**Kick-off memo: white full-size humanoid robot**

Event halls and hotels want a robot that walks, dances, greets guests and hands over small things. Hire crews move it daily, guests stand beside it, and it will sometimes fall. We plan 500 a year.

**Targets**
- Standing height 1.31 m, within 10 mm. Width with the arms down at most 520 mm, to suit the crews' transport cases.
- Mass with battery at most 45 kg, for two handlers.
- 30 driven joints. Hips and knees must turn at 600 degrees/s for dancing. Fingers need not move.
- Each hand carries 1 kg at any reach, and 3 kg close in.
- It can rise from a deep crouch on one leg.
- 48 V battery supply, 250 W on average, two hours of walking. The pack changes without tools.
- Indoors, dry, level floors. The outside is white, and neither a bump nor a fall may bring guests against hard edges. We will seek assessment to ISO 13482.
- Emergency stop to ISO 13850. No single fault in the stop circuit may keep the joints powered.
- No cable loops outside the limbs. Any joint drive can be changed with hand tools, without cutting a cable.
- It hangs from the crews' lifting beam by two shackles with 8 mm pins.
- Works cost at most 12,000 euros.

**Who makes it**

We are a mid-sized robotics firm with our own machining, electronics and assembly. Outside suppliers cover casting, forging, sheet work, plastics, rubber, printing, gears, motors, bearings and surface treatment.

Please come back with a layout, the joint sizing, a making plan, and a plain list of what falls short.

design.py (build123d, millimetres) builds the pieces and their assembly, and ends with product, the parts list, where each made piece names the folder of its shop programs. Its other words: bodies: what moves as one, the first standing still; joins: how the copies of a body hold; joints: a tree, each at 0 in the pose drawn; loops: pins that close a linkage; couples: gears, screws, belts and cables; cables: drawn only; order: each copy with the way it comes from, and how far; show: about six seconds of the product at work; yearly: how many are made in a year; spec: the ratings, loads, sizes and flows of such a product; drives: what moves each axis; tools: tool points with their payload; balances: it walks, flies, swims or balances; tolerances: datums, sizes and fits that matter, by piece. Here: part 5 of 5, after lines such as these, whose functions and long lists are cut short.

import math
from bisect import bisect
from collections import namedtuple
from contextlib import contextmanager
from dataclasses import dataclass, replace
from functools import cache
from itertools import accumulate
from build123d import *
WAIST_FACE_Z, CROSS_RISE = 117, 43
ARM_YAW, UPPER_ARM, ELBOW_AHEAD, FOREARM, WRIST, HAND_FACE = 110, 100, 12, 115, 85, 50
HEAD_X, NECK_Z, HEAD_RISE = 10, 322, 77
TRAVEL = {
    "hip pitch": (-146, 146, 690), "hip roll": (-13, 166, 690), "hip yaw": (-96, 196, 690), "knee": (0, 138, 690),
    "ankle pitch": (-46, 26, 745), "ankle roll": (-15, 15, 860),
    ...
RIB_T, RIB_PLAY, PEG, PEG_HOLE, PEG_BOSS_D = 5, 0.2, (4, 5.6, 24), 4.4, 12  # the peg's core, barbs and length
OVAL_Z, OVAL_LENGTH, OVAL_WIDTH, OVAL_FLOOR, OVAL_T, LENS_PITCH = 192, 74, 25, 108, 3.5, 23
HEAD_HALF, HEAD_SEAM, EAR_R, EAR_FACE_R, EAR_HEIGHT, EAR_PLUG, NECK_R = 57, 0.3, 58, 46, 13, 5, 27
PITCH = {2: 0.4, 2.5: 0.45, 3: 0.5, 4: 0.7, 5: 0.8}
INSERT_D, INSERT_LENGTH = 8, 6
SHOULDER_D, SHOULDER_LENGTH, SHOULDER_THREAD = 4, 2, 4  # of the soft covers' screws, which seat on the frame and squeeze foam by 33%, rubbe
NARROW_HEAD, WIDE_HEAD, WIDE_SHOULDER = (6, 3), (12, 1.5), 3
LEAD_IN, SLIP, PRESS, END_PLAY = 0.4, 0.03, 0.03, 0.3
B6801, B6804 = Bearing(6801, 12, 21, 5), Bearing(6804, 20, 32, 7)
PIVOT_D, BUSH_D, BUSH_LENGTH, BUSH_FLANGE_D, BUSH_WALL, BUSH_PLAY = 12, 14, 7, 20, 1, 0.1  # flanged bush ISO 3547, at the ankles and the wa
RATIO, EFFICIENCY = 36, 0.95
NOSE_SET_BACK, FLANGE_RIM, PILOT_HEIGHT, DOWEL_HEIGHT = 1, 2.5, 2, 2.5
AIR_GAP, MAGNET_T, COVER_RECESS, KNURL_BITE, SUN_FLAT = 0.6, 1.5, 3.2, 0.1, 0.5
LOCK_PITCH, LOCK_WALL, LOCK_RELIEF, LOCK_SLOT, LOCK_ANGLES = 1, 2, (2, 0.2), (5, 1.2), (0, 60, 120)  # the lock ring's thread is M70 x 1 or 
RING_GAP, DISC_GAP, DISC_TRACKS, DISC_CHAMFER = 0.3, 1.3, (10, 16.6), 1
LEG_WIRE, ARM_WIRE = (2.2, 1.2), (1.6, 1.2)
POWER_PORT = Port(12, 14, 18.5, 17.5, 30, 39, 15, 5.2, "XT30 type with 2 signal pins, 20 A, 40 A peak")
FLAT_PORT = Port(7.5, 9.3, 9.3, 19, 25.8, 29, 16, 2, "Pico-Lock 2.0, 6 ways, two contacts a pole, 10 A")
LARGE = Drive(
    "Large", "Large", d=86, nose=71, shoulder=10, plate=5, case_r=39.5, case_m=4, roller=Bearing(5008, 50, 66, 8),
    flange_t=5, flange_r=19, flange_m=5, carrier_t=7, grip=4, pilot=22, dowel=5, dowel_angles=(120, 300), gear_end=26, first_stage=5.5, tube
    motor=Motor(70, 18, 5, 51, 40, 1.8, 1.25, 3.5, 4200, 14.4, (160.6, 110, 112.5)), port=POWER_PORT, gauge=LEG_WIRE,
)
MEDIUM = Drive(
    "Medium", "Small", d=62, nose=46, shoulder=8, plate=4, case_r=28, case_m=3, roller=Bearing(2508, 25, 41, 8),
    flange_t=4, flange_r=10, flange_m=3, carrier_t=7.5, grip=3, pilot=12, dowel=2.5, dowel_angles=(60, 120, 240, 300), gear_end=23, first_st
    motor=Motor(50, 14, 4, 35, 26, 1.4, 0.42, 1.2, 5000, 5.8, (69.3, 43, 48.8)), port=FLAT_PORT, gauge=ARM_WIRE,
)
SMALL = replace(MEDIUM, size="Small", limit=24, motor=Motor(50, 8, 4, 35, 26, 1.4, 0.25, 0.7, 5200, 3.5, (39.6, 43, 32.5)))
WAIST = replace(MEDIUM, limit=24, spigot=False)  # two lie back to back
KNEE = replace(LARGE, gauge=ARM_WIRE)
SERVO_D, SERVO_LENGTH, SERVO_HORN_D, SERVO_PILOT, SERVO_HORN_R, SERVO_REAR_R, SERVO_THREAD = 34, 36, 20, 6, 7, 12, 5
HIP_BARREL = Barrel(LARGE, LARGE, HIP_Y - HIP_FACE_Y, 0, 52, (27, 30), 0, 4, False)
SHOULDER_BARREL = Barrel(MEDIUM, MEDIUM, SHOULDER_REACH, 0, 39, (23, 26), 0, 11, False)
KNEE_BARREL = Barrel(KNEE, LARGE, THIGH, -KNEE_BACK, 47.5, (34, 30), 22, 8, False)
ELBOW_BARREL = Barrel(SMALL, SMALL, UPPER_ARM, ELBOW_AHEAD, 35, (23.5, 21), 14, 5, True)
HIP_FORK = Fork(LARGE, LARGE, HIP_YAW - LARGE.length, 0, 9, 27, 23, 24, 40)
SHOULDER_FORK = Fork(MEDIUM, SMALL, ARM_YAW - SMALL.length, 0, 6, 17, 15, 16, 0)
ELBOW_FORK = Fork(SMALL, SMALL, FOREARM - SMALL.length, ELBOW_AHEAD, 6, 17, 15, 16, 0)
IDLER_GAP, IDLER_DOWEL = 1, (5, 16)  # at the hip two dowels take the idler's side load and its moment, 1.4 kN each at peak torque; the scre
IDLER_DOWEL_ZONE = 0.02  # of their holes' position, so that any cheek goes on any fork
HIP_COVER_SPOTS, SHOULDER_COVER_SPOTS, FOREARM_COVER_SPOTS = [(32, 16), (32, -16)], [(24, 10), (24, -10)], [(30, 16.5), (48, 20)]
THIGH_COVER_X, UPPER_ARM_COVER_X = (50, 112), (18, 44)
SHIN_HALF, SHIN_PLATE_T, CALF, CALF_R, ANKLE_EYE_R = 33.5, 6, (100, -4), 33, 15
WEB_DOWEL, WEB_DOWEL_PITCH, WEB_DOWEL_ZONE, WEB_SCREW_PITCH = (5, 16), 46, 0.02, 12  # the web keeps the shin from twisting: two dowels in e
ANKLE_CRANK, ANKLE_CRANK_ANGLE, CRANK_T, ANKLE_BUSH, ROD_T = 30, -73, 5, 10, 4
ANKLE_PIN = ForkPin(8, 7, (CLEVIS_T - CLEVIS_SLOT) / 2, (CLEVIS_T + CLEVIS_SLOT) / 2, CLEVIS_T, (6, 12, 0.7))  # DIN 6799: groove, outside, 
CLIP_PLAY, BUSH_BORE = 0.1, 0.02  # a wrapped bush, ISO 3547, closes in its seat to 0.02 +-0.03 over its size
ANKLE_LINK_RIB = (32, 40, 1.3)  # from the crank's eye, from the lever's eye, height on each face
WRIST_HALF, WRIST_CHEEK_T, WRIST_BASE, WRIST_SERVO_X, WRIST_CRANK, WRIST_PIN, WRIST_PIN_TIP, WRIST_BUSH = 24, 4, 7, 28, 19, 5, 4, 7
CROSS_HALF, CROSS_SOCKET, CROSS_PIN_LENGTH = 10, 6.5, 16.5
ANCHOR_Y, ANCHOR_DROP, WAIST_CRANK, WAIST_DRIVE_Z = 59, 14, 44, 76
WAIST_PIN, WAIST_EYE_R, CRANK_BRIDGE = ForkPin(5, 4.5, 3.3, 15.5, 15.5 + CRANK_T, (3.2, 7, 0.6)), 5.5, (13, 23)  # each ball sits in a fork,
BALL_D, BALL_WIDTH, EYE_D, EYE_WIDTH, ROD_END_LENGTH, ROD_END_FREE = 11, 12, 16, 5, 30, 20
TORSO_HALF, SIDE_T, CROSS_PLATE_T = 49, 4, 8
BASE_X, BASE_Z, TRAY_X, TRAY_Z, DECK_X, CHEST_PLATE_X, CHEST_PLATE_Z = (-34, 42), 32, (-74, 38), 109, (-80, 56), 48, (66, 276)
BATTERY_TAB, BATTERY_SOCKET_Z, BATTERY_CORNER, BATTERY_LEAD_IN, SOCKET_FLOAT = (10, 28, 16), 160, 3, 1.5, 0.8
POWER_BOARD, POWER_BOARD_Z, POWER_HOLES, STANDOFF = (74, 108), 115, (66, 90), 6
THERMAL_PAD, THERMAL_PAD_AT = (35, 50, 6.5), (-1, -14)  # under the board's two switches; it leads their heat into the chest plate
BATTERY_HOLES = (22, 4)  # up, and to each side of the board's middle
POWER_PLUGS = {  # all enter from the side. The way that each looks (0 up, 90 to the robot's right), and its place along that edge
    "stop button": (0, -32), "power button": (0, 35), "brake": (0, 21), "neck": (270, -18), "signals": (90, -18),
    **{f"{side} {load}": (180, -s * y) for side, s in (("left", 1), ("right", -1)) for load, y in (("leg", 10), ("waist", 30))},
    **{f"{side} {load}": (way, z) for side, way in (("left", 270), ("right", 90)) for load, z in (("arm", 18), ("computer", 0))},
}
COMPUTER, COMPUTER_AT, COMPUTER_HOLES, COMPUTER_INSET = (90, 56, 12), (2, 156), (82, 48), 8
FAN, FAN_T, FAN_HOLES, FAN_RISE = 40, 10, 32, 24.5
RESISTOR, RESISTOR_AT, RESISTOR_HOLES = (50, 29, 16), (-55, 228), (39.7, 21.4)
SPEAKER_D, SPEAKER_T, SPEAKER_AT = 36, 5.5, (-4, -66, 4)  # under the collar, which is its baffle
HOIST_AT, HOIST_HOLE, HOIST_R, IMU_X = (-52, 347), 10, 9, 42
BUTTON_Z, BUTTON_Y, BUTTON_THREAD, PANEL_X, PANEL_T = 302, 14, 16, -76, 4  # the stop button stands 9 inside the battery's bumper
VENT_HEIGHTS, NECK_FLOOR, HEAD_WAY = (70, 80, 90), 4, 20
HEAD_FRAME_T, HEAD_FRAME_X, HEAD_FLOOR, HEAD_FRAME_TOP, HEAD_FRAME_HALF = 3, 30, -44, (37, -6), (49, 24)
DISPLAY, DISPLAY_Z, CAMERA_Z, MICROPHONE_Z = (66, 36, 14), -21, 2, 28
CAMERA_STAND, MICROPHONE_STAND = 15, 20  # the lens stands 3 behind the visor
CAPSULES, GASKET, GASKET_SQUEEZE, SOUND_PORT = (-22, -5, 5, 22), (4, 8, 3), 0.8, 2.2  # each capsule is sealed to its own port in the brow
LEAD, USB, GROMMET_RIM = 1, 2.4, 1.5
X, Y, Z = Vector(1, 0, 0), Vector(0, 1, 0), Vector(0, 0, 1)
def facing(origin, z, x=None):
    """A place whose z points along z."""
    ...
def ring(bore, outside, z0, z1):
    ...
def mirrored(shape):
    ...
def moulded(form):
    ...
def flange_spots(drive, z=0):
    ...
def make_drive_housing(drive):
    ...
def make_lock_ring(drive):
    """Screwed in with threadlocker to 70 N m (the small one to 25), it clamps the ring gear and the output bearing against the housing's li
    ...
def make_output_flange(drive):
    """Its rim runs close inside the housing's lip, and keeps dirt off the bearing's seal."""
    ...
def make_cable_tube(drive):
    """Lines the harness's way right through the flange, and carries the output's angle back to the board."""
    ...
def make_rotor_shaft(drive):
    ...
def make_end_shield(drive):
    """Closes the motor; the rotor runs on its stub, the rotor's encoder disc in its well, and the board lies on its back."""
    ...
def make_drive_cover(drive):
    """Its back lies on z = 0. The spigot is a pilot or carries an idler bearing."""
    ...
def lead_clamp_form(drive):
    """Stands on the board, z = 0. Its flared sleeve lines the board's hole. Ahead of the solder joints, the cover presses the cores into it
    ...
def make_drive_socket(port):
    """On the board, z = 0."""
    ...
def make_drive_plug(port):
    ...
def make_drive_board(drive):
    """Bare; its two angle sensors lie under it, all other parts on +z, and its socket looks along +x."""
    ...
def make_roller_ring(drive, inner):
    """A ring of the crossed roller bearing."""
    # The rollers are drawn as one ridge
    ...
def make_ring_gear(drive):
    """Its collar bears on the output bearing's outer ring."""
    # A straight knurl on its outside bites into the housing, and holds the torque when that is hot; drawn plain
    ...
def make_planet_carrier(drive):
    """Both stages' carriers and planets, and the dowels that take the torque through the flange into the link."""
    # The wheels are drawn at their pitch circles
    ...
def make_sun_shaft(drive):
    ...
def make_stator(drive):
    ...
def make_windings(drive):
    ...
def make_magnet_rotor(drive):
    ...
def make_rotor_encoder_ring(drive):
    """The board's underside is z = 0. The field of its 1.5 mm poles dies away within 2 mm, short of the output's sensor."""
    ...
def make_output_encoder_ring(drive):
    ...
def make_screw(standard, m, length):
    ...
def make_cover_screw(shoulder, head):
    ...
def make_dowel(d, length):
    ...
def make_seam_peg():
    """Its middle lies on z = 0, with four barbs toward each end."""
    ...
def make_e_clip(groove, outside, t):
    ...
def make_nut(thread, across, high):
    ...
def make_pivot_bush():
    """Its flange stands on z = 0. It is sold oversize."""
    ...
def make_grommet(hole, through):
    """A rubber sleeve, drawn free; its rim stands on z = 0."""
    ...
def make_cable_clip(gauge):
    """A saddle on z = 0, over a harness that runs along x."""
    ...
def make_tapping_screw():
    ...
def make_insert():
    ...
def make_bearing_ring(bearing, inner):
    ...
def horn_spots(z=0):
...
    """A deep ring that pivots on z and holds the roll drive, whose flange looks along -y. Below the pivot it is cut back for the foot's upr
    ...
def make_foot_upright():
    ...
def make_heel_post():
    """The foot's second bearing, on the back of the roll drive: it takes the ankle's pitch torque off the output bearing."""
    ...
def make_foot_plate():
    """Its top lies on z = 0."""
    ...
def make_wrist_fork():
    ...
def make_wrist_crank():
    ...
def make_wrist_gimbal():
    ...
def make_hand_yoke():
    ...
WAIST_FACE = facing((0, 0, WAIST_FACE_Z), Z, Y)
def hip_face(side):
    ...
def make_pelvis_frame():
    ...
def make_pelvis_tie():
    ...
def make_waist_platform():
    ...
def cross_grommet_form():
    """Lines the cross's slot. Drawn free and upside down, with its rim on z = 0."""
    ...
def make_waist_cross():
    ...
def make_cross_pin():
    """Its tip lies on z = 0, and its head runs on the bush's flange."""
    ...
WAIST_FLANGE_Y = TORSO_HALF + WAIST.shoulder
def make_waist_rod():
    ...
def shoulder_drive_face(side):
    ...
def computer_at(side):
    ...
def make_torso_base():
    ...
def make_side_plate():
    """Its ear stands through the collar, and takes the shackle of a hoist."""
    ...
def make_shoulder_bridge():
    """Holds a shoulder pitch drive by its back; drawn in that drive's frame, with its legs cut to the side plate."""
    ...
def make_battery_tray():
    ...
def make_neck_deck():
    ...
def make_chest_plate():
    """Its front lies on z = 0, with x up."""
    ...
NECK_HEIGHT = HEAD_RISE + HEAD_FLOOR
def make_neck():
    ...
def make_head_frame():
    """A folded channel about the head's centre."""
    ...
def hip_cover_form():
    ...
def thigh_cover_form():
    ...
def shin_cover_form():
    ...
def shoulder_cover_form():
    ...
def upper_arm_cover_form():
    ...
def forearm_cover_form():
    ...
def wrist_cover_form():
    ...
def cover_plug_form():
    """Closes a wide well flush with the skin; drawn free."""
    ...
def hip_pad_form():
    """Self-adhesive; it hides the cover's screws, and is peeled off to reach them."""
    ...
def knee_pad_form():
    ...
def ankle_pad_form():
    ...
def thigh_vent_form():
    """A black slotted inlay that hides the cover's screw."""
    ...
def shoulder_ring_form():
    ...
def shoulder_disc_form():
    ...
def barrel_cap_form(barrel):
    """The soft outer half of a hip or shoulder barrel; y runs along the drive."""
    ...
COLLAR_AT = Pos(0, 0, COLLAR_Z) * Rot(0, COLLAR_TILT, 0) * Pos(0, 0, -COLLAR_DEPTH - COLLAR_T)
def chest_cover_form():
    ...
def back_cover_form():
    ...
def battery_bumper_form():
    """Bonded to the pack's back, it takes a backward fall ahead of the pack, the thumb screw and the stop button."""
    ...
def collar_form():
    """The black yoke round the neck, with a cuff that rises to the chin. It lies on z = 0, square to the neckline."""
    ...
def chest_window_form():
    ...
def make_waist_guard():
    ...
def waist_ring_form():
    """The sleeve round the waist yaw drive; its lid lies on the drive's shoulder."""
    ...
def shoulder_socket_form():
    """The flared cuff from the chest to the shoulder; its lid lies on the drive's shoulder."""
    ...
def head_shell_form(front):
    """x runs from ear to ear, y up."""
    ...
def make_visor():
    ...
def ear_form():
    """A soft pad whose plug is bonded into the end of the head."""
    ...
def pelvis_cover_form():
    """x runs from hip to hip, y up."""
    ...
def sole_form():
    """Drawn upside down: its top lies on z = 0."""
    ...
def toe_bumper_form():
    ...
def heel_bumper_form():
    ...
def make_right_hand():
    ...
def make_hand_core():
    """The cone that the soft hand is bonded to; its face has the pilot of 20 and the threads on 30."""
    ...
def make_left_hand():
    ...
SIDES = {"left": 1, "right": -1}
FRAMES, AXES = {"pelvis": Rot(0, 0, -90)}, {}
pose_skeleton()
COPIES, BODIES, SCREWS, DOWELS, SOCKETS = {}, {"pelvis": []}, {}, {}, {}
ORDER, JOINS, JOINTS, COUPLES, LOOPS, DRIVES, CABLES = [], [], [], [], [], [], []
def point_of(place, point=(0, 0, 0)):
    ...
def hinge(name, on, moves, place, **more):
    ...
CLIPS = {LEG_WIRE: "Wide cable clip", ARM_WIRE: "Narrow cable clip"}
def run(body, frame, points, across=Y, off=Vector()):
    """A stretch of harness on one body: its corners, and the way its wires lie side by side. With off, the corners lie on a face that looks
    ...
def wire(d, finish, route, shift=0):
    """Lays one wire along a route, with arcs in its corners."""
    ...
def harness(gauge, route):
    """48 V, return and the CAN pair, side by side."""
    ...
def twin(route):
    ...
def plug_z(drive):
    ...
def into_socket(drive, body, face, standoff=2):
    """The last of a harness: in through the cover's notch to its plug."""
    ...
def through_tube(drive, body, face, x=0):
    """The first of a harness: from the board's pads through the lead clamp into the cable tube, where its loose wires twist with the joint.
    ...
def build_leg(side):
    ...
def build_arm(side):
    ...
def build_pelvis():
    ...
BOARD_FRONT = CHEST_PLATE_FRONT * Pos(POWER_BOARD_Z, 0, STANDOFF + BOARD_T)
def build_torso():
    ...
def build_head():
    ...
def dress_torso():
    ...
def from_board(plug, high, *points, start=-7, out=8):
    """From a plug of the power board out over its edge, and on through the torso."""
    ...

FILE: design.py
def wire_torso():
    frame, flat = FRAMES["torso"], FLAT_PORT.high / 2
    port_x, port_y, port_z = COMPUTER_AT[0] + COMPUTER[0] / 2 - COMPUTER_INSET, TORSO_HALF + SIDE_T + 8, COMPUTER_AT[1] + COMPUTER[1] / 2 - 1
    for (side, s), finish, button in zip(SIDES.items(), ("red plastic", "black plastic"), ("stop button", "power button")):
        y, z = s * BATTERY_HOLES[1], POWER_BOARD_Z + BATTERY_HOLES[0]
        wire(3.6, finish, run("torso", frame, [(BOARD_FRONT.position.X, y, z), (78, y, z), (78, y, BATTERY_SOCKET_Z), (CHEST_PLATE_X + 5, y, BATTERY_SOCKET_Z)]))
        gap = s * (WAIST_FLANGE_Y + plug_z(WAIST))
        harness(ARM_WIRE, from_board(f"{side} waist", flat, (40, s * 30, 63), (40, gap, WAIST_DRIVE_Z, Z), (WAIST.port.end, gap, WAIST_DRIVE_Z, Z), out=15))
        harness(ARM_WIRE, from_board(f"{side} arm", flat, (52, s * 78, 133, Z), (30, s * 92, 187, X), out=16) + into_socket(MEDIUM, "torso", frame * shoulder_drive_face(s), 8))
        twin(from_board(f"{side} computer", flat, (52, s * port_y, 115, Z), (46, s * port_y, 138, Z), (port_x, s * port_y, 138, Z)))
        twin(run("torso", frame * computer_at(s) * FAN_AT, [(4, -s * FAN / 2, 5), (4, -s * 25, 5), (4, -s * 25, -8), (COMPUTER[2] - FAN_RISE, -s * 25, -8)], X))
        for k in range(2 if button == "stop button" else 1):  # a pair for each contact
            rise, y = 2.4 * k, s * 25
            route = [(60 + rise, s * 47, 168), (60 + rise, s * 47, 270), (60 + rise, y, 290 + rise), (-16, y, 290 + rise), *((x, s * BUTTON_Y, BUTTON_Z + rise) for x in (PANEL_X + 36, PANEL_X + 24))]
            twin(from_board(button, flat + rise, *route, out=5))
    harness(ARM_WIRE, from_board("neck", flat, (58, 62, 104, Z), (58, 56, 150), (59, 56, 268), (59, 40, 298), (30, 36, 298), (HEAD_X, 36, 298, X), (HEAD_X, SERVO_D / 2, 298, X)))
    wire(USB, "grey plastic", from_board("signals", 2, (50, -70, 104), (52, -port_y, 148), (port_x, -port_y, 148), out=12))
    x, reach = RESISTOR_AT[0], RESISTOR[0] / 2 + 6
    for way in (1, -1):
        z = RESISTOR_AT[1] + way * reach
        wire(ARM_WIRE[0], "white plastic", from_board("brake", 2 + way, (70 + way, -52, 166), (66 + way, -66, 226 + 40 * way), (-40, -66, 226 + 44 * way), (x, -port_y, z), out=6))
    wire(USB, "black plastic", run("torso", frame, [(66, 12.2, OVAL_Z), (66, port_y, OVAL_Z), (50, port_y, 168), (port_x, port_y, 168)]))
    wire(USB, "blue plastic", run("torso", frame, [(36, port_y, port_z), (36, port_y, 228), (68, port_y, 228), (68, -port_y, 228), (36, -port_y, 228), (36, -port_y, port_z)]))
    wire(USB, "black plastic", run("torso", frame, [(IMU_X + 10, 0, 292), (67, 0, 292), (64, -port_y, 272), (58, -port_y, 158), (port_x, -port_y, 158)]))
    speaker = run("torso", frame * COLLAR_AT * Pos(*SPEAKER_AT), [(0, 0, -SPEAKER_T), (0, 0, -SPEAKER_T - 8)])
    twin(speaker + run("torso", frame, [(46, -73, 284), (46, -73, 170, Z), (46, -port_y, 170, Z), (port_x, -port_y, 170, Z)]))
    for k, (z, stand) in enumerate(((DISPLAY_Z, 0), (CAMERA_Z, CAMERA_STAND), (MICROPHONE_Z, MICROPHONE_STAND))):
        y, slot = (k - 1) * USB, 6.5 - NECK_R
        head = run("head", FRAMES["head"], [(HEAD_FRAME_X + stand, 0, HEAD_RISE + z), (0, y, HEAD_RISE + z), (0, y, NECK_HEIGHT - 4), (slot, y, 12), (slot, y, -2)])
        down = [(HEAD_X + slot - 2, y, 298), (-14, y - port_y, 294), (-37, y - port_y, 272), (-37, y - port_y, 196), (-33, y - port_y, port_z)]
        wire(USB, "black plastic", head + run("torso", frame, down))


def wire_pelvis():
    """Both legs' feeds belong to the yaw drive, and come and go with it. The left is its own lead, and goes on from its socket; the right is laid through
    its tube on the bench, before that lead gets its lower plug. The finished plugs pass the platform's and the deck's pilot bores, the cross and the torso's base."""
    frame, yaw_face = FRAMES["pelvis"], FRAMES["pelvis"] * WAIST_FACE

    def down(side):
        x, y, z = SIDES[side] * LEG_WIRE[0] / 2, -POWER_PLUGS[f"{side} leg"][1], 61.8
        route = from_board(f"{side} leg", POWER_PORT.high / 2, (48, y, z), (30, 0, 42.5 - x), (x, 0, 42.5 - x), (x, 0, BASE_Z - 4), start=POWER_PORT.end - POWER_PORT.mouth - 1, out=16.2)
        route += run("cross", FRAMES["cross"], [(x, 0, CROSS_HALF), (x, 0, -CROSS_HALF)])
        return route + run("waist", FRAMES["waist"], [(0, x, PILOT_HEIGHT + 4), (0, x, -8)], X)

    def at_hip(side):
        return into_socket(LARGE, "pelvis", frame * hip_face(side), 8)

    harness(LEG_WIRE, down("left") + through_tube(LARGE, "pelvis", yaw_face, LEG_WIRE[0] / 2)[::-1])
    below = [(0, -LEG_WIRE[0] / 2, z, X) for z in (WAIST_FACE_Z - LARGE.length, 29)]
    harness(LEG_WIRE, down("right") + run("pelvis", frame, [*below, (42, 0, 29, Z)]) + at_hip(-1))
    level = WAIST_FACE_Z + plug_z(LARGE)
    harness(LEG_WIRE, at_hip(1)[::-1] + run("pelvis", frame, [(38, 34, 42, X), (32, 42, level, X)]) + into_socket(LARGE, "pelvis", yaw_face, 10))

for name, axis in AXES.items():
    low, high, _ = TRAVEL[axis.kind]
    hinge(name, axis.on, axis.moves, FRAMES[axis.moves] * facing((0, 0, 0), axis.axis), range=[round(low - axis.angle, 1), round(high - axis.angle, 1)])
build_pelvis()
build_torso()
for side in SIDES:
    build_leg(side)
dress_torso()
for side in SIDES:
    build_arm(side)
build_head()
wire_torso()
wire_pelvis()


# ================================================================ the pieces
MAKERS, PIECES = {}, {}
AL6061, AL7075 = "aluminium 6061-T6", "aluminium 7075-T6"
BLACK_AL, WHITE, BLACK, GREY, DARK, YELLOW = "black anodised", "#f4f2ee plastic", "black plastic", "#a9adb8 plastic", "#4a4d52 plastic", "#f6b91c plastic"


def made(name, material, finish, maker, *sizes, **more):
    MAKERS[name] = cache(lambda: maker(*sizes))
    PIECES[name] = {"folder": name.lower().replace(" ", "_"), "material": material, "finish": finish, **more}


def bought(name, as_sold, maker, *sizes, **more):
    MAKERS[name] = cache(lambda: maker(*sizes))
    PIECES[name] = {"bought": as_sold, **more}


def threads(spots, m, depth, male=False, pitch=None):
    return [{"male": male, "d": m, "pitch": pitch or PITCH[m], "from": point_of(spot), "to": point_of(spot, (0, 0, -depth))} for spot in spots]


def make_cover(form, *sizes):
    return moulded(form(*sizes))


def make_mirrored_cover(form, *sizes):
    return mirrored(make_cover(form, *sizes))


for drive in (LARGE, MEDIUM, SMALL):
    motor, size, large = drive.motor, drive.size, drive is LARGE
    as_sold = f"frameless torque motor {motor.d} x {motor.stack}, bore {motor.bore}, {motor.rated} N m, peak {motor.peak} N m, wound for {motor.rpm} rpm at 48 V, {motor.amps} A rated"
    reducer = f"hollow two-stage planetary reducer set {motor.d - 2}, {RATIO}:1"
    lock = [Pos(0, 0, -drive.gear_end)], motor.d, drive.stack_start - drive.gear_end
    made(f"{size} drive housing", AL6061, BLACK_AL, make_drive_housing, drive, threads=threads(*lock, False, LOCK_PITCH))
    made(f"{size} rotor shaft", AL7075, "aluminium", make_rotor_shaft, drive)
    made(f"{size} end shield", AL6061, BLACK_AL, make_end_shield, drive)
    made(f"{size} cable tube", "stainless steel 304", "stainless steel", make_cable_tube, drive)
    bought(f"{size} stator", as_sold, make_stator, drive, material="laminated silicon steel", finish="steel", grams=motor.grams[0])
    bought(f"{size} windings", as_sold, make_windings, drive, material="copper, potted", finish="copper", grams=motor.grams[1])
    bought(f"{size} magnet rotor", as_sold, make_magnet_rotor, drive, material="steel ring with neodymium magnets", finish="nickel", grams=motor.grams[2])
    bought(f"{size} sun shaft", reducer, make_sun_shaft, drive, material="hardened steel", finish="steel", grams=18 if large else 7)
    if drive is MEDIUM:  # the rest it shares with the small drive
        continue
    roller = "crossed roller bearing {1} x {2} x {3}, sealed both sides".format(*drive.roller)
    made(f"{size} output flange", AL7075, "aluminium", make_output_flange, drive)
    made(f"{size} drive cover", AL7075, BLACK_AL, make_drive_cover, drive)
    made(f"{size} drive board", "FR4", "green", make_drive_board, drive)
    bought(f"{size} ring gear", reducer, make_ring_gear, drive, material="nitrided steel", finish="blackened steel", grams=78 if large else 48)
    bought(f"{size} planet carrier", reducer, make_planet_carrier, drive, material="hardened steel", finish="steel", grams=235 if large else 95,
           threads=threads(flange_spots(drive, -drive.flange_t), drive.flange_m, drive.carrier_t + 0.8))
    bought(f"{size} crossed roller outer ring", roller, make_roller_ring, drive, False, material="bearing steel", finish="ground steel", grams=44 if large else 24)
    bought(f"{size} crossed roller inner ring", roller, make_roller_ring, drive, True, material="bearing steel", finish="ground steel", grams=38 if large else 26)
    made(f"{size} lock ring", AL7075, "aluminium", make_lock_ring, drive, threads=threads(*lock, True, LOCK_PITCH))
    made(f"{size} lead clamp", "rubber", "black rubber", make_cover, lead_clamp_form, drive)
    bought(f"{size} drive socket", f"keyed side-entry board socket, {drive.port.sold_as}", make_drive_socket, drive.port, material="PA66", finish=BLACK, grams=2 if large else 0.3)
    bought(f"{size} drive plug", f"keyed plug, {drive.port.sold_as}", make_drive_plug, drive.port, material="PA66", finish=BLACK, grams=2 if large else 0.3)
    bought(f"{size} rotor encoder ring", f"axial nonius encoder disc {2 * DISC_TRACKS[1]:g}, bore {drive.sun}, 32 and 31 pole pairs, for iC-MU150", make_rotor_encoder_ring, drive,
           material="aluminium with bonded ferrite", finish="black plastic", grams=4.5)
    bought(f"{size} output encoder ring", f"diametric ring magnet {drive.tube + 4} x {drive.tube} x {MAGNET_T}", make_output_encoder_ring, drive, material="neodymium", finish="nickel", grams=0.7)

made("Knee lead clamp", "rubber", "black rubber", make_cover, lead_clamp_form, KNEE)
made("Hip barrel", AL7075, BLACK_AL, make_short_barrel, HIP_BARREL)
made("Shoulder barrel", AL7075, BLACK_AL, make_short_barrel, SHOULDER_BARREL)
made("Thigh frame", AL7075, BLACK_AL, make_long_barrel, KNEE_BARREL, THIGH_COVER_X)
made("Upper arm frame", AL6061, BLACK_AL, make_long_barrel, ELBOW_BARREL, UPPER_ARM_COVER_X)
made("Hip fork", AL7075, BLACK_AL, make_fork, HIP_FORK, HIP_COVER_SPOTS)
made("Shoulder fork", AL7075, BLACK_AL, make_fork, SHOULDER_FORK, SHOULDER_COVER_SPOTS)
made("Elbow fork", AL7075, BLACK_AL, make_fork, ELBOW_FORK, FOREARM_COVER_SPOTS)
made("Hip idler cheek", AL7075, BLACK_AL, make_idler_cheek, HIP_FORK, HIP_COVER_SPOTS)
made("Shoulder idler cheek", AL7075, BLACK_AL, make_idler_cheek, SHOULDER_FORK, SHOULDER_COVER_SPOTS)
made("Elbow idler cheek", AL7075, BLACK_AL, make_idler_cheek, ELBOW_FORK, FOREARM_COVER_SPOTS)
made("Shin drive plate", AL7075, BLACK_AL, make_shin_plate, 1)
made("Shin idler plate", AL7075, BLACK_AL, make_shin_plate, -1)
made("Shin web", AL6061, BLACK_AL, make_shin_web)
made("Calf crank", AL7075, BLACK_AL, make_calf_crank)
made("Ankle link", AL7075, "aluminium", make_link, ANKLE_ROD, ANKLE_BUSH, ANKLE_LINK_RIB)
made("Ankle pin", "stainless steel 303", "stainless steel", make_fork_pin, ANKLE_PIN)
made("Ankle yoke", AL7075, BLACK_AL, make_ankle_yoke)
made("Foot upright", AL7075, BLACK_AL, make_foot_upright)
made("Heel post", AL7075, BLACK_AL, make_heel_post)
made("Foot plate", AL6061, BLACK_AL, make_foot_plate)
made("Wrist fork", AL6061, BLACK_AL, make_wrist_fork)
made("Wrist crank", AL7075, BLACK_AL, make_wrist_crank)
made("Wrist link", AL7075, "aluminium", make_link, WRIST - WRIST_SERVO_X, WRIST_BUSH)
made("Wrist pin", "stainless steel 303", "stainless steel", make_wrist_pin)
made("Wrist gimbal", AL6061, BLACK_AL, make_wrist_gimbal)
made("Hand yoke", AL7075, BLACK_AL, make_hand_yoke)
made("Pelvis frame", AL7075, BLACK_AL, make_pelvis_frame)
made("Pelvis tie", AL6061, BLACK_AL, make_pelvis_tie)
made("Waist platform", AL7075, BLACK_AL, make_waist_platform)
made("Waist cross", AL7075, BLACK_AL, make_waist_cross)
made("Cross grommet", "rubber", "black rubber", make_cover, cross_grommet_form)
made("Cross pin", "stainless steel 303", "stainless steel", make_cross_pin)
made("Flat drive cover", AL7075, BLACK_AL, make_drive_cover, WAIST)
made("Waist crank", AL7075, BLACK_AL, make_waist_crank)
made("Waist pin", "stainless steel 303", "stainless steel", make_fork_pin, WAIST_PIN)
made("Waist rod", "stainless steel 303", "stainless steel", make_waist_rod)
made("Torso base", AL7075, BLACK_AL, make_torso_base)
made("Torso side plate", AL7075, BLACK_AL, make_side_plate)
made("Shoulder bridge", AL6061, BLACK_AL, make_shoulder_bridge)
made("Battery tray", AL6061, BLACK_AL, make_battery_tray)
made("Neck deck", AL6061, BLACK_AL, make_neck_deck)
made("Chest plate", AL6061, BLACK_AL, make_chest_plate)
made("Neck", AL6061, BLACK_AL, make_neck)
made("Head frame", "aluminium 5052-H32", "aluminium", make_head_frame)
made("Power board", "FR4", "green", make_power_board)

for kind, other, maker in (("left", "right", make_cover), ("right", "left", make_mirrored_cover)):
    made(f"Hip front cover {kind}", "foam", WHITE, maker, hip_cover_form)
    made(f"Hip rear cover {other}", "foam", WHITE, maker, hip_cover_form, folder=f"hip_front_cover_{kind}")  # from the same mould
    made(f"Thigh cover {kind}", "foam", WHITE, maker, thigh_cover_form)
    made(f"Shin cover {kind}", "foam", WHITE, maker, shin_cover_form)
    made(f"Upper arm cover {kind}", "foam", WHITE, maker, upper_arm_cover_form)
    made(f"Forearm cover {kind}", "foam", WHITE, maker, forearm_cover_form)
made("Shoulder cover half", "foam", WHITE, make_cover, shoulder_cover_form)
made("Wrist cover half", "foam", WHITE, make_cover, wrist_cover_form)
made("Chest cover", "foam", WHITE, make_cover, chest_cover_form)
made("Back cover", "foam", WHITE, make_cover, back_cover_form)
made("Battery bumper", "foam", WHITE, make_cover, battery_bumper_form)
made("Collar", "foam", BLACK, make_cover, collar_form)
made("Ear", "foam", DARK, make_cover, ear_form)
made("Hip cap", "rubber", "#26282b plastic", make_cover, barrel_cap_form, HIP_BARREL)
made("Shoulder cap", "rubber", "#7d7a76 plastic", make_cover, barrel_cap_form, SHOULDER_BARREL)
made("Hip pad", "foam", WHITE, make_cover, hip_pad_form)
made("Knee pad", "foam", GREY, make_cover, knee_pad_form)
made("Ankle pad", "foam", GREY, make_cover, ankle_pad_form)
made("Shoulder disc", "foam", "#c9ccd4 plastic", make_cover, shoulder_disc_form)
made("Toe bumper", "foam", YELLOW, make_cover, toe_bumper_form)
made("Heel bumper", "foam", YELLOW, make_cover, heel_bumper_form)
made("Shoulder ring", "rubber", "black rubber", make_cover, shoulder_ring_form)
made("Thigh vent", "rubber", "black rubber", make_cover, thigh_vent_form)
made("Sole", "rubber", "black rubber", make_cover, sole_form)
made("Pelvis cover", "PC-ABS", BLACK, make_cover, pelvis_cover_form)
made("Waist sleeve", "PC-ABS", BLACK, make_cover, waist_ring_form)
made("Cover plug", "foam", WHITE, make_cover, cover_plug_form)
made("Waist guard", "PC-ABS", BLACK, make_waist_guard)
made("Shoulder socket", "PC-ABS", BLACK, make_cover, shoulder_socket_form)
made("Head front shell", "PC-ABS", BLACK, make_cover, head_shell_form, True)
made("Head rear shell", "PC-ABS", BLACK, make_cover, head_shell_form, False)
made("Visor", "PC", "#08090c plastic", make_visor)
made("Chest window", "PC", "#08090c plastic", make_cover, chest_window_form)
made("Hand core", AL6061, "aluminium", make_hand_core)
made("Hand left", "foam", WHITE, make_left_hand)
made("Hand right", "foam", WHITE, make_right_hand)

SERVO, ROD_END = "geared bus servo actuator 34 x 36, 48 V, 2.2 N m, peak 5 N m", "high-misalignment rod end M5, male, 28 degrees"
for name, (standard, m, length) in SCREWS.items():
    bought(name, f"{standard} M{m}x{length}", make_screw, standard, m, length)
for bearing in (B6801, B6804):
    bought(f"Bearing {bearing.code} outer ring", f"BEARING {bearing.code}", make_bearing_ring, bearing, False)
    bought(f"Bearing {bearing.code} inner ring", f"BEARING {bearing.code}", make_bearing_ring, bearing, True)
for name, pin, outside in (("Ankle", ANKLE_PIN.d, ANKLE_BUSH), ("Wrist", WRIST_PIN, WRIST_BUSH)):
    bought(f"{name} bush", f"wrapped composite bush {pin} x {outside} x {ROD_T}", ring, pin + BUSH_BORE, outside + PRESS, 0, ROD_T, material="steel, bronze and PTFE", finish="bronze", grams=round((outside**2 - pin**2) * 0.022, 2))
bought("Crank bush", f"wrapped composite bush {PIVOT_D} x {BUSH_D} x {SHIN_PLATE_T}", ring, PIVOT_D + BUSH_BORE, BUSH_D + PRESS, -SHIN_PLATE_T, 0, material="steel, bronze and PTFE", finish="bronze", grams=1.7)
bought("Pivot bush", f"flanged composite bush {PIVOT_D} x {BUSH_D} x {BUSH_LENGTH}, flange {BUSH_FLANGE_D}", make_pivot_bush, material="steel, bronze and PTFE", finish="tin-plated steel", grams=3.35)
for name, shoulder, head, grams in (("Cover screw", SHOULDER_LENGTH, NARROW_HEAD, 1), ("Wide cover screw", WIDE_SHOULDER, WIDE_HEAD, 1.8)):
    bought(name, f"shoulder screw {SHOULDER_D} x {shoulder}, M3 x {SHOULDER_THREAD}, head {head[0]} x {head[1]}", make_cover_screw, shoulder, head,
           material="stainless steel 303", finish="stainless steel", grams=grams, threads=threads([Pos()], 3, SHOULDER_THREAD, True))
for name, (d, length) in DOWELS.items():
    bought(name, f"ISO2338 {d}x{length}", make_dowel, d, length)
for name, pin in (("E-clip", ANKLE_PIN), ("Small E-clip", WAIST_PIN)):
    bought(name, f"DIN6799 {pin.clip[0]}", make_e_clip, *pin.clip)
bought("Lock nut", "ISO4035 M5", make_nut, 5, 8, 2.5)
bought("Head grommet", f"rubber sleeve grommet for a {HEAD_WAY} mm hole, {HEAD_FRAME_T + 1} long", make_grommet, HEAD_WAY, HEAD_FRAME_T, material="rubber", finish="black rubber", grams=0.8)
for gauge, name in CLIPS.items():
    bought(name, f"self-adhesive nylon cable saddle {2 * gauge[0] + gauge[1]:g} x {gauge[0]}", make_cable_clip, gauge, material="PA6", finish=BLACK, grams=0.2)
bought("Seam peg", "double-ended nylon fir-tree dowel {1} x {2}".format(*PEG), make_seam_peg, material="PA66", finish=BLACK, grams=0.45)
bought("Tapping screw", "TAPPING 2.9x9.5", make_tapping_screw)
bought("Threaded insert", f"knurled bond-in bush M3, {INSERT_D} x {INSERT_LENGTH}", make_insert, material="brass", finish="brass", grams=2.2, threads=threads([Pos()], 3, INSERT_LENGTH))
bought("Servo case", SERVO, make_servo_case, material="aluminium", finish=BLACK_AL, grams=115, threads=threads(servo_rear_spots(), 2.5, SERVO_THREAD))
bought("Servo output", SERVO, make_servo_output, material="steel", finish="steel", grams=18, threads=threads(horn_spots(), 2.5, SERVO_THREAD))
bought("Rod end", ROD_END, make_rod_end, material="zinc steel", finish="zinc steel", grams=8, threads=threads([facing((ROD_END_LENGTH, 0, 0), X)], 5, 18, True))
bought("Rod end ball", ROD_END, make_rod_end_ball, material="bearing steel", finish="chrome", grams=4)
for name, high, grams in (("Standoff", STANDOFF, 1.4), ("Camera standoff", CAMERA_STAND, 3.4), ("Microphone standoff", MICROPHONE_STAND, 4.5)):
    bought(name, f"brass board spacer M3, {high} high, stud 6, tapped 5 deep", make_standoff, high, material="brass", finish="brass", grams=grams,
           threads=threads([Pos()], 3, 6, True) + threads([Pos(0, 0, high)], 3, 5))
bought("Capsule gasket", "self-adhesive foam washer {} x {} x {}".format(*GASKET), ring, *GASKET[:2], 0, GASKET[2], material="foam", finish="black rubber", grams=0.02)
bought("Thermal pad", "self-adhesive soft thermal gap pad {} x {} x {}, 5 W/mK".format(*THERMAL_PAD), make_thermal_pad, material="silicone", finish="grey rubber", grams=35)
bought("Braking resistor", "aluminium-housed wirewound braking resistor 4.7 ohm, 500 J a pulse", make_braking_resistor, material="aluminium", finish="aluminium", grams=32)
bought("Battery thumb screw", "knurled thumb screw M4 x 20, with collar, head 16 x 9.5", make_thumb_screw, material="steel", finish="blackened steel", grams=9, threads=threads([Pos()], 4, 20, True))
bought("Battery", "lithium-ion battery pack 13S3P 48 V 500 Wh, 40 A, 60 A peak, in a hard case, with protection board and thermistor", make_battery, material="PC-ABS V0", finish=DARK, grams=2800)
bought("Battery socket", "polarised blind-mate blade connector 60 V 60 A", make_battery_socket, material="PBT", finish=BLACK, grams=14)
bought("Computer", "eight-core computer 24 V 15 W with tunnel heat sink, five CAN FD ports, Ethernet and wireless", make_computer, material="aluminium", finish="aluminium", grams=195,
       threads=threads(FAN_SPOTS, 3, 7))
bought("Fan", "high-pressure ball-bearing fan 40 mm, 12 V 1.2 W", make_fan, material="pbt, glass-filled", finish=BLACK, grams=17)
bought("Depth camera", "USB depth camera 5 V 2.5 W", make_depth_camera, material="aluminium", finish=BLACK_AL, grams=85)
bought("Speaker", "full-range speaker 36 mm, 4 ohm 3 W", make_speaker, material="steel", finish="blackened steel", grams=9)
bought("Inertial sensor", "inertial measuring unit 5 V 0.3 W", make_inertial_sensor, material="aluminium", finish="red paint", grams=12)
bought("Stop button", "emergency stop button 16 mm, 2 NC", make_button, 24, 22, material="PA66", finish="red plastic", grams=16, threads=threads([Pos()], BUTTON_THREAD, 10, True, 1))
bought("Power button", "latching push button 16 mm", make_button, 20, 14, material="PA66", finish=GREY, grams=12, threads=threads([Pos()], BUTTON_THREAD, 10, True, 1))
bought("Button nut", "panel nut M16 x 1", make_nut, BUTTON_THREAD, 19, 3, material="brass", finish="nickel", grams=3, threads=threads([Pos(0, 0, 3)], BUTTON_THREAD, 3, False, 1))
bought("Face display", "colour display module 2.8 inch, 5 V 1 W", make_display, material="glass", finish=BLACK, grams=45, threads=threads(DISPLAY_SPOTS, 3, 6))
bought("Face camera", "USB colour camera 5 V 1 W", make_face_camera, material="FR4", finish=BLACK, grams=8)
bought("Microphone array", "USB microphone array with touch sensor, 5 V 0.3 W", make_microphones, material="FR4", finish="green", grams=5)


def placed(name):
    return [place * MAKERS[name]() for place in COPIES[name]]


if __name__ == "__main__":
    assembly = Compound(children=[
        *placed("Large drive housing"),  # Large drive housing
        *placed("Large rotor shaft"),  # Large rotor shaft
        *placed("Large end shield"),  # Large end shield
        *placed("Large cable tube"),  # Large cable tube
        *placed("Large stator"),  # Large stator
        *placed("Large windings"),  # Large windings
        *placed("Large magnet rotor"),  # Large magnet rotor
        *placed("Large sun shaft"),  # Large sun shaft
        *placed("Large output flange"),  # Large output flange
        *placed("Large drive cover"),  # Large drive cover
        *placed("Large drive board"),  # Large drive board
        *placed("Large ring gear"),  # Large ring gear
        *placed("Large planet carrier"),  # Large planet carrier
        *placed("Large crossed roller outer ring"),  # Large crossed roller outer ring
        *placed("Large crossed roller inner ring"),  # Large crossed roller inner ring
        *placed("Large lock ring"),  # Large lock ring
        *placed("Large lead clamp"),  # Large lead clamp
        *placed("Large drive socket"),  # Large drive socket
        *placed("Large drive plug"),  # Large drive plug
        *placed("Large rotor encoder ring"),  # Large rotor encoder ring
        *placed("Large output encoder ring"),  # Large output encoder ring
        *placed("Medium drive housing"),  # Medium drive housing
        *placed("Medium rotor shaft"),  # Medium rotor shaft
        *placed("Medium end shield"),  # Medium end shield
        *placed("Medium cable tube"),  # Medium cable tube
        *placed("Medium stator"),  # Medium stator
        *placed("Medium windings"),  # Medium windings
        *placed("Medium magnet rotor"),  # Medium magnet rotor
        *placed("Medium sun shaft"),  # Medium sun shaft
        *placed("Small drive housing"),  # Small drive housing
        *placed("Small rotor shaft"),  # Small rotor shaft
        *placed("Small end shield"),  # Small end shield
        *placed("Small cable tube"),  # Small cable tube
        *placed("Small stator"),  # Small stator
        *placed("Small windings"),  # Small windings
        *placed("Small magnet rotor"),  # Small magnet rotor
        *placed("Small sun shaft"),  # Small sun shaft
        *placed("Small output flange"),  # Small output flange
        *placed("Small drive cover"),  # Small drive cover
        *placed("Small drive board"),  # Small drive board
        *placed("Small ring gear"),  # Small ring gear
        *placed("Small planet carrier"),  # Small planet carrier
        *placed("Small crossed roller outer ring"),  # Small crossed roller outer ring
        *placed("Small crossed roller inner ring"),  # Small crossed roller inner ring
        *placed("Small lock ring"),  # Small lock ring
        *placed("Small lead clamp"),  # Small lead clamp
        *placed("Small drive socket"),  # Small drive socket
        *placed("Small drive plug"),  # Small drive plug
        *placed("Small rotor encoder ring"),  # Small rotor encoder ring
        *placed("Small output encoder ring"),  # Small output encoder ring
        *placed("Knee lead clamp"),  # Knee lead clamp
        *placed("Hip barrel"),  # Hip barrel
        *placed("Shoulder barrel"),  # Shoulder barrel
        *placed("Thigh frame"),  # Thigh frame
        *placed("Upper arm frame"),  # Upper arm frame
        *placed("Hip fork"),  # Hip fork
        *placed("Shoulder fork"),  # Shoulder fork
        *placed("Elbow fork"),  # Elbow fork
        *placed("Hip idler cheek"),  # Hip idler cheek
        *placed("Shoulder idler cheek"),  # Shoulder idler cheek
        *placed("Elbow idler cheek"),  # Elbow idler cheek
        *placed("Shin drive plate"),  # Shin drive plate
        *placed("Shin idler plate"),  # Shin idler plate
        *placed("Shin web"),  # Shin web
        *placed("Calf crank"),  # Calf crank
        *placed("Ankle link"),  # Ankle link
        *placed("Ankle pin"),  # Ankle pin
        *placed("Ankle yoke"),  # Ankle yoke
        *placed("Foot upright"),  # Foot upright
        *placed("Heel post"),  # Heel post
        *placed("Foot plate"),  # Foot plate
        *placed("Wrist fork"),  # Wrist fork
        *placed("Wrist crank"),  # Wrist crank
        *placed("Wrist link"),  # Wrist link
        *placed("Wrist pin"),  # Wrist pin
        *placed("Wrist gimbal"),  # Wrist gimbal
        *placed("Hand yoke"),  # Hand yoke
        *placed("Pelvis frame"),  # Pelvis frame
        *placed("Pelvis tie"),  # Pelvis tie
        *placed("Waist platform"),  # Waist platform
        *placed("Waist cross"),  # Waist cross
        *placed("Cross pin"),  # Cross pin
        *placed("Flat drive cover"),  # Flat drive cover
        *placed("Waist crank"),  # Waist crank
        *placed("Waist pin"),  # Waist pin
        *placed("Waist rod"),  # Waist rod
        *placed("Torso base"),  # Torso base
        *placed("Torso side plate"),  # Torso side plate
        *placed("Shoulder bridge"),  # Shoulder bridge
        *placed("Battery tray"),  # Battery tray
        *placed("Neck deck"),  # Neck deck
        *placed("Chest plate"),  # Chest plate
        *placed("Neck"),  # Neck
        *placed("Head frame"),  # Head frame
        *placed("Power board"),  # Power board
        *placed("Hip front cover left"),  # Hip front cover left
        *placed("Hip rear cover right"),  # Hip rear cover right
        *placed("Thigh cover left"),  # Thigh cover left
        *placed("Shin cover left"),  # Shin cover left
        *placed("Upper arm cover left"),  # Upper arm cover left
        *placed("Forearm cover left"),  # Forearm cover left
        *placed("Hip front cover right"),  # Hip front cover right
        *placed("Hip rear cover left"),  # Hip rear cover left
        *placed("Thigh cover right"),  # Thigh cover right
        *placed("Shin cover right"),  # Shin cover right
        *placed("Upper arm cover right"),  # Upper arm cover right
        *placed("Forearm cover right"),  # Forearm cover right
        *placed("Shoulder cover half"),  # Shoulder cover half
        *placed("Wrist cover half"),  # Wrist cover half
        *placed("Chest cover"),  # Chest cover
        *placed("Back cover"),  # Back cover
        *placed("Battery bumper"),  # Battery bumper
        *placed("Collar"),  # Collar
        *placed("Ear"),  # Ear
        *placed("Hip cap"),  # Hip cap
        *placed("Shoulder cap"),  # Shoulder cap
        *placed("Hip pad"),  # Hip pad
        *placed("Knee pad"),  # Knee pad
        *placed("Ankle pad"),  # Ankle pad
        *placed("Shoulder disc"),  # Shoulder disc
        *placed("Toe bumper"),  # Toe bumper
        *placed("Heel bumper"),  # Heel bumper
        *placed("Shoulder ring"),  # Shoulder ring
        *placed("Thigh vent"),  # Thigh vent
        *placed("Sole"),  # Sole
        *placed("Pelvis cover"),  # Pelvis cover
        *placed("Waist sleeve"),  # Waist sleeve
        *placed("Cover plug"),  # Cover plug
        *placed("Waist guard"),  # Waist guard
        *placed("Shoulder socket"),  # Shoulder socket
        *placed("Head front shell"),  # Head front shell
        *placed("Head rear shell"),  # Head rear shell
        *placed("Visor"),  # Visor
        *placed("Chest window"),  # Chest window
        *placed("Hand core"),  # Hand core
        *placed("Hand left"),  # Hand left
        *placed("Hand right"),  # Hand right
        *placed("Cap screw M2x4"),  # Cap screw M2x4
        *placed("Cap screw M3x12"),  # Cap screw M3x12
        *placed("Cap screw M4x22"),  # Cap screw M4x22
        *placed("Cap screw M4x12"),  # Cap screw M4x12
        *placed("Cap screw M4x14"),  # Cap screw M4x14
        *placed("Cap screw M4x10"),  # Cap screw M4x10
        *placed("Button screw M3x8"),  # Button screw M3x8
        *placed("Cap screw M5x20"),  # Cap screw M5x20
        *placed("Button screw M4x22"),  # Button screw M4x22
        *placed("Cap screw M2.5x12"),  # Cap screw M2.5x12
        *placed("Cap screw M3x10"),  # Cap screw M3x10
        *placed("Button screw M3x14"),  # Button screw M3x14
        *placed("Cap screw M3x22"),  # Cap screw M3x22
        *placed("Button screw M4x12"),  # Button screw M4x12
        *placed("Button screw M3x16"),  # Button screw M3x16
        *placed("Button screw M3x6"),  # Button screw M3x6
        *placed("Cap screw M5x16"),  # Cap screw M5x16
        *placed("Cap screw M4x25"),  # Cap screw M4x25
        *placed("Button screw M4x16"),  # Button screw M4x16
        *placed("Cap screw M3x18"),  # Cap screw M3x18
        *placed("Button screw M3x22"),  # Button screw M3x22
        *placed("Button screw M4x14"),  # Button screw M4x14
        *placed("Cap screw M3x16"),  # Cap screw M3x16
        *placed("Button screw M4x10"),  # Button screw M4x10
        *placed("Cap screw M3x8"),  # Cap screw M3x8
        *placed("Cap screw M3x14"),  # Cap screw M3x14
        *placed("Button screw M3x12"),  # Button screw M3x12
        *placed("Button screw M2.5x8"),  # Button screw M2.5x8
        *placed("Button screw M2.5x6"),  # Button screw M2.5x6
        *placed("Bearing 6801 outer ring"),  # Bearing 6801 outer ring
        *placed("Bearing 6801 inner ring"),  # Bearing 6801 inner ring
        *placed("Bearing 6804 outer ring"),  # Bearing 6804 outer ring
        *placed("Bearing 6804 inner ring"),  # Bearing 6804 inner ring
        *placed("Ankle bush"),  # Ankle bush
        *placed("Wrist bush"),  # Wrist bush
        *placed("Crank bush"),  # Crank bush
        *placed("Pivot bush"),  # Pivot bush
        *placed("Cover screw"),  # Cover screw
        *placed("Wide cover screw"),  # Wide cover screw
        *placed("Dowel 4x16"),  # Dowel 4x16
        *placed("Dowel 5x16"),  # Dowel 5x16
        *placed("Dowel 4x8"),  # Dowel 4x8
        *placed("Dowel 3x8"),  # Dowel 3x8
        *placed("Dowel 3x16"),  # Dowel 3x16
        *placed("E-clip"),  # E-clip
        *placed("Small E-clip"),  # Small E-clip
        *placed("Lock nut"),  # Lock nut
        *placed("Cross grommet"),  # Cross grommet
        *placed("Head grommet"),  # Head grommet
        *placed("Wide cable clip"),  # Wide cable clip
        *placed("Narrow cable clip"),  # Narrow cable clip
        *placed("Tapping screw"),  # Tapping screw
        *placed("Seam peg"),  # Seam peg
        *placed("Threaded insert"),  # Threaded insert
        *placed("Servo case"),  # Servo case
        *placed("Servo output"),  # Servo output
        *placed("Rod end"),  # Rod end
        *placed("Rod end ball"),  # Rod end ball
        *placed("Standoff"),  # Standoff
        *placed("Camera standoff"),  # Camera standoff
        *placed("Microphone standoff"),  # Microphone standoff
        *placed("Capsule gasket"),  # Capsule gasket
        *placed("Thermal pad"),  # Thermal pad
        *placed("Braking resistor"),  # Braking resistor
        *placed("Battery thumb screw"),  # Battery thumb screw
        *placed("Battery"),  # Battery
        *placed("Battery socket"),  # Battery socket
        *placed("Computer"),  # Computer
        *placed("Fan"),  # Fan
        *placed("Depth camera"),  # Depth camera
        *placed("Speaker"),  # Speaker
        *placed("Inertial sensor"),  # Inertial sensor
        *placed("Stop button"),  # Stop button
        *placed("Power button"),  # Power button
        *placed("Button nut"),  # Button nut
        *placed("Face display"),  # Face display
        *placed("Face camera"),  # Face camera
        *placed("Microphone array"),  # Microphone array
    ])


def stance(seconds, **angles):
    move = {}
    for name, axis in AXES.items():
        angle = angles.get(axis.kind.replace(" ", "_"))
        if angle is not None:
            move[name] = round((angle[name.startswith("right")] if isinstance(angle, tuple) else angle) - axis.angle, 1)
    return {"move": move, "seconds": seconds}


product = {
    "name": "Humanoid robot, 1.31 m, 30 axes",
    "yearly": 500,
    "pieces": PIECES,
    "bodies": BODIES,
    "joins": JOINS,  # pressed bearings and pins have retaining compound as well
    "tolerances": {name: {"features": [{"at": point_of(spot, (0, 0, way * IDLER_DOWEL[1] / 4)), "size": "H7", "position": IDLER_DOWEL_ZONE} for spot in idler_spots(HIP_FORK, HIP_FORK.dowel_pitch)]}
                   for name, way in (("Hip fork", -1), ("Hip idler cheek", 1))}
    | {name: {"features": [{"at": point_of(spot, (0, 0, way * SHIN_PLATE_T / 2)), "size": "H7", "position": WEB_DOWEL_ZONE} for side in sides for spot in web_dowel_spots(side)]}
       for name, sides, way in (("Shin web", (1, -1), -1), ("Shin drive plate", (1,), 1), ("Shin idler plate", (-1,), 1))},
    "joints": JOINTS,
    "loops": LOOPS,
    "couples": COUPLES,
    "drives": DRIVES,  # both waist motors work waist pitch and waist roll together; each axis names one of them
    "tools": [{"on": f"Hand {side}-1", "at": point_of(FRAMES[f"{side} hand"], (0, 0, -HAND_FACE - 55)), "payload_kg": 1} for side in SIDES],  # at any reach; 3 kg close in
    "balances": True,

    # Rails, all from the battery (48 V, 40 A, 60 A for a second) through its socket and the 40 A fuse of the power board:
    #   48 V drives, behind two switches in series, each held on by its own contact of the stop button. The board's supervisor, a node of the
    #   trunk's bus, proves each switch alone before every start, and keeps both off after a stop until it is reset. Each branch has its fuse:
    #     left leg with waist yaw, and right leg: 20 A each, 40 A for a second; AWG 14, XT30 type plugs.
    #     below each knee: 10 A, fused on the knee's board; the ankle roll drive's lead is welded into the calf's behind its plug.
    #     each arm (5 drives, 2 wrist servos) and each waist drive: 10 A; 2 x AWG 22 on two contacts a pole. Neck servo: 2 A.
    #     A bridge draws its motor's power, not its phase current; the controller shares the battery's current out among the branches.
    #     Above 56.4 V a chopper puts the braking resistor across this rail: 12 A in pulses, on a slow 5 A fuse.
    #   24 V, twice 1 A, from the board's converters, which the power button starts: each computer takes 0.7 A with the 12 V fan on its header.
    #   5 V, 1.1 A, from the computers' USB ports: depth camera (left), inertial sensor, display, face camera and microphones (right).
    # Five CAN FD buses (each leg, each arm, trunk) of seven nodes at most run from the right computer across the power board, with 120 ohm
    # at the computer and in the last plug. Ethernet joins the computers; the speaker hangs on the right one's audio output.
    # Each frameless motor's three leads are soldered to the bridge on its own drive board, whose two angle sensors read the rotor's
    # multipole nonius disc (iC-MU150) and the output's diametric ring (MA710); there are no brakes. Each board takes 48 V, return and CAN at
    # its socket and passes them on through its hollow shaft.
    "cables": CABLES,
    "order": ORDER,
    "show": [
        stance(1.2, waist_yaw=0, waist_pitch=0, waist_roll=0, hip_pitch=-22, hip_roll=3, hip_yaw=0, knee=42, ankle_pitch=-20, ankle_roll=-3,
               shoulder_pitch=-15, shoulder_roll=18, arm_yaw=0, elbow=90, forearm_twist=0, wrist_pitch=0, wrist_roll=0),
        stance(1.2, waist_pitch=14, hip_pitch=(-22, -75), knee=(42, 110), ankle_pitch=(-20, -10), shoulder_pitch=(-70, 25), elbow=(60, 100), forearm_twist=(70, 0), wrist_pitch=20),
        stance(1.2, waist_yaw=-30, waist_pitch=0, waist_roll=-10, head_yaw=18, hip_pitch=-22, knee=42, ankle_pitch=-20,
               shoulder_pitch=(0, -20), shoulder_roll=(25, 95), arm_yaw=(0, 85), elbow=(30, 105), forearm_twist=(0, -80), wrist_pitch=0, wrist_roll=(0, 25)),
        stance(0.7, head_yaw=-12, elbow=(30, 45), wrist_roll=(0, -30)),
        {"move": dict.fromkeys(AXES, 0), "seconds": 1.7},
    ],
    "spec": {"grams": 39000, "volts": 48, "watts": 250, "run_hours": 2},  # 500 Wh last two hours of walking
}
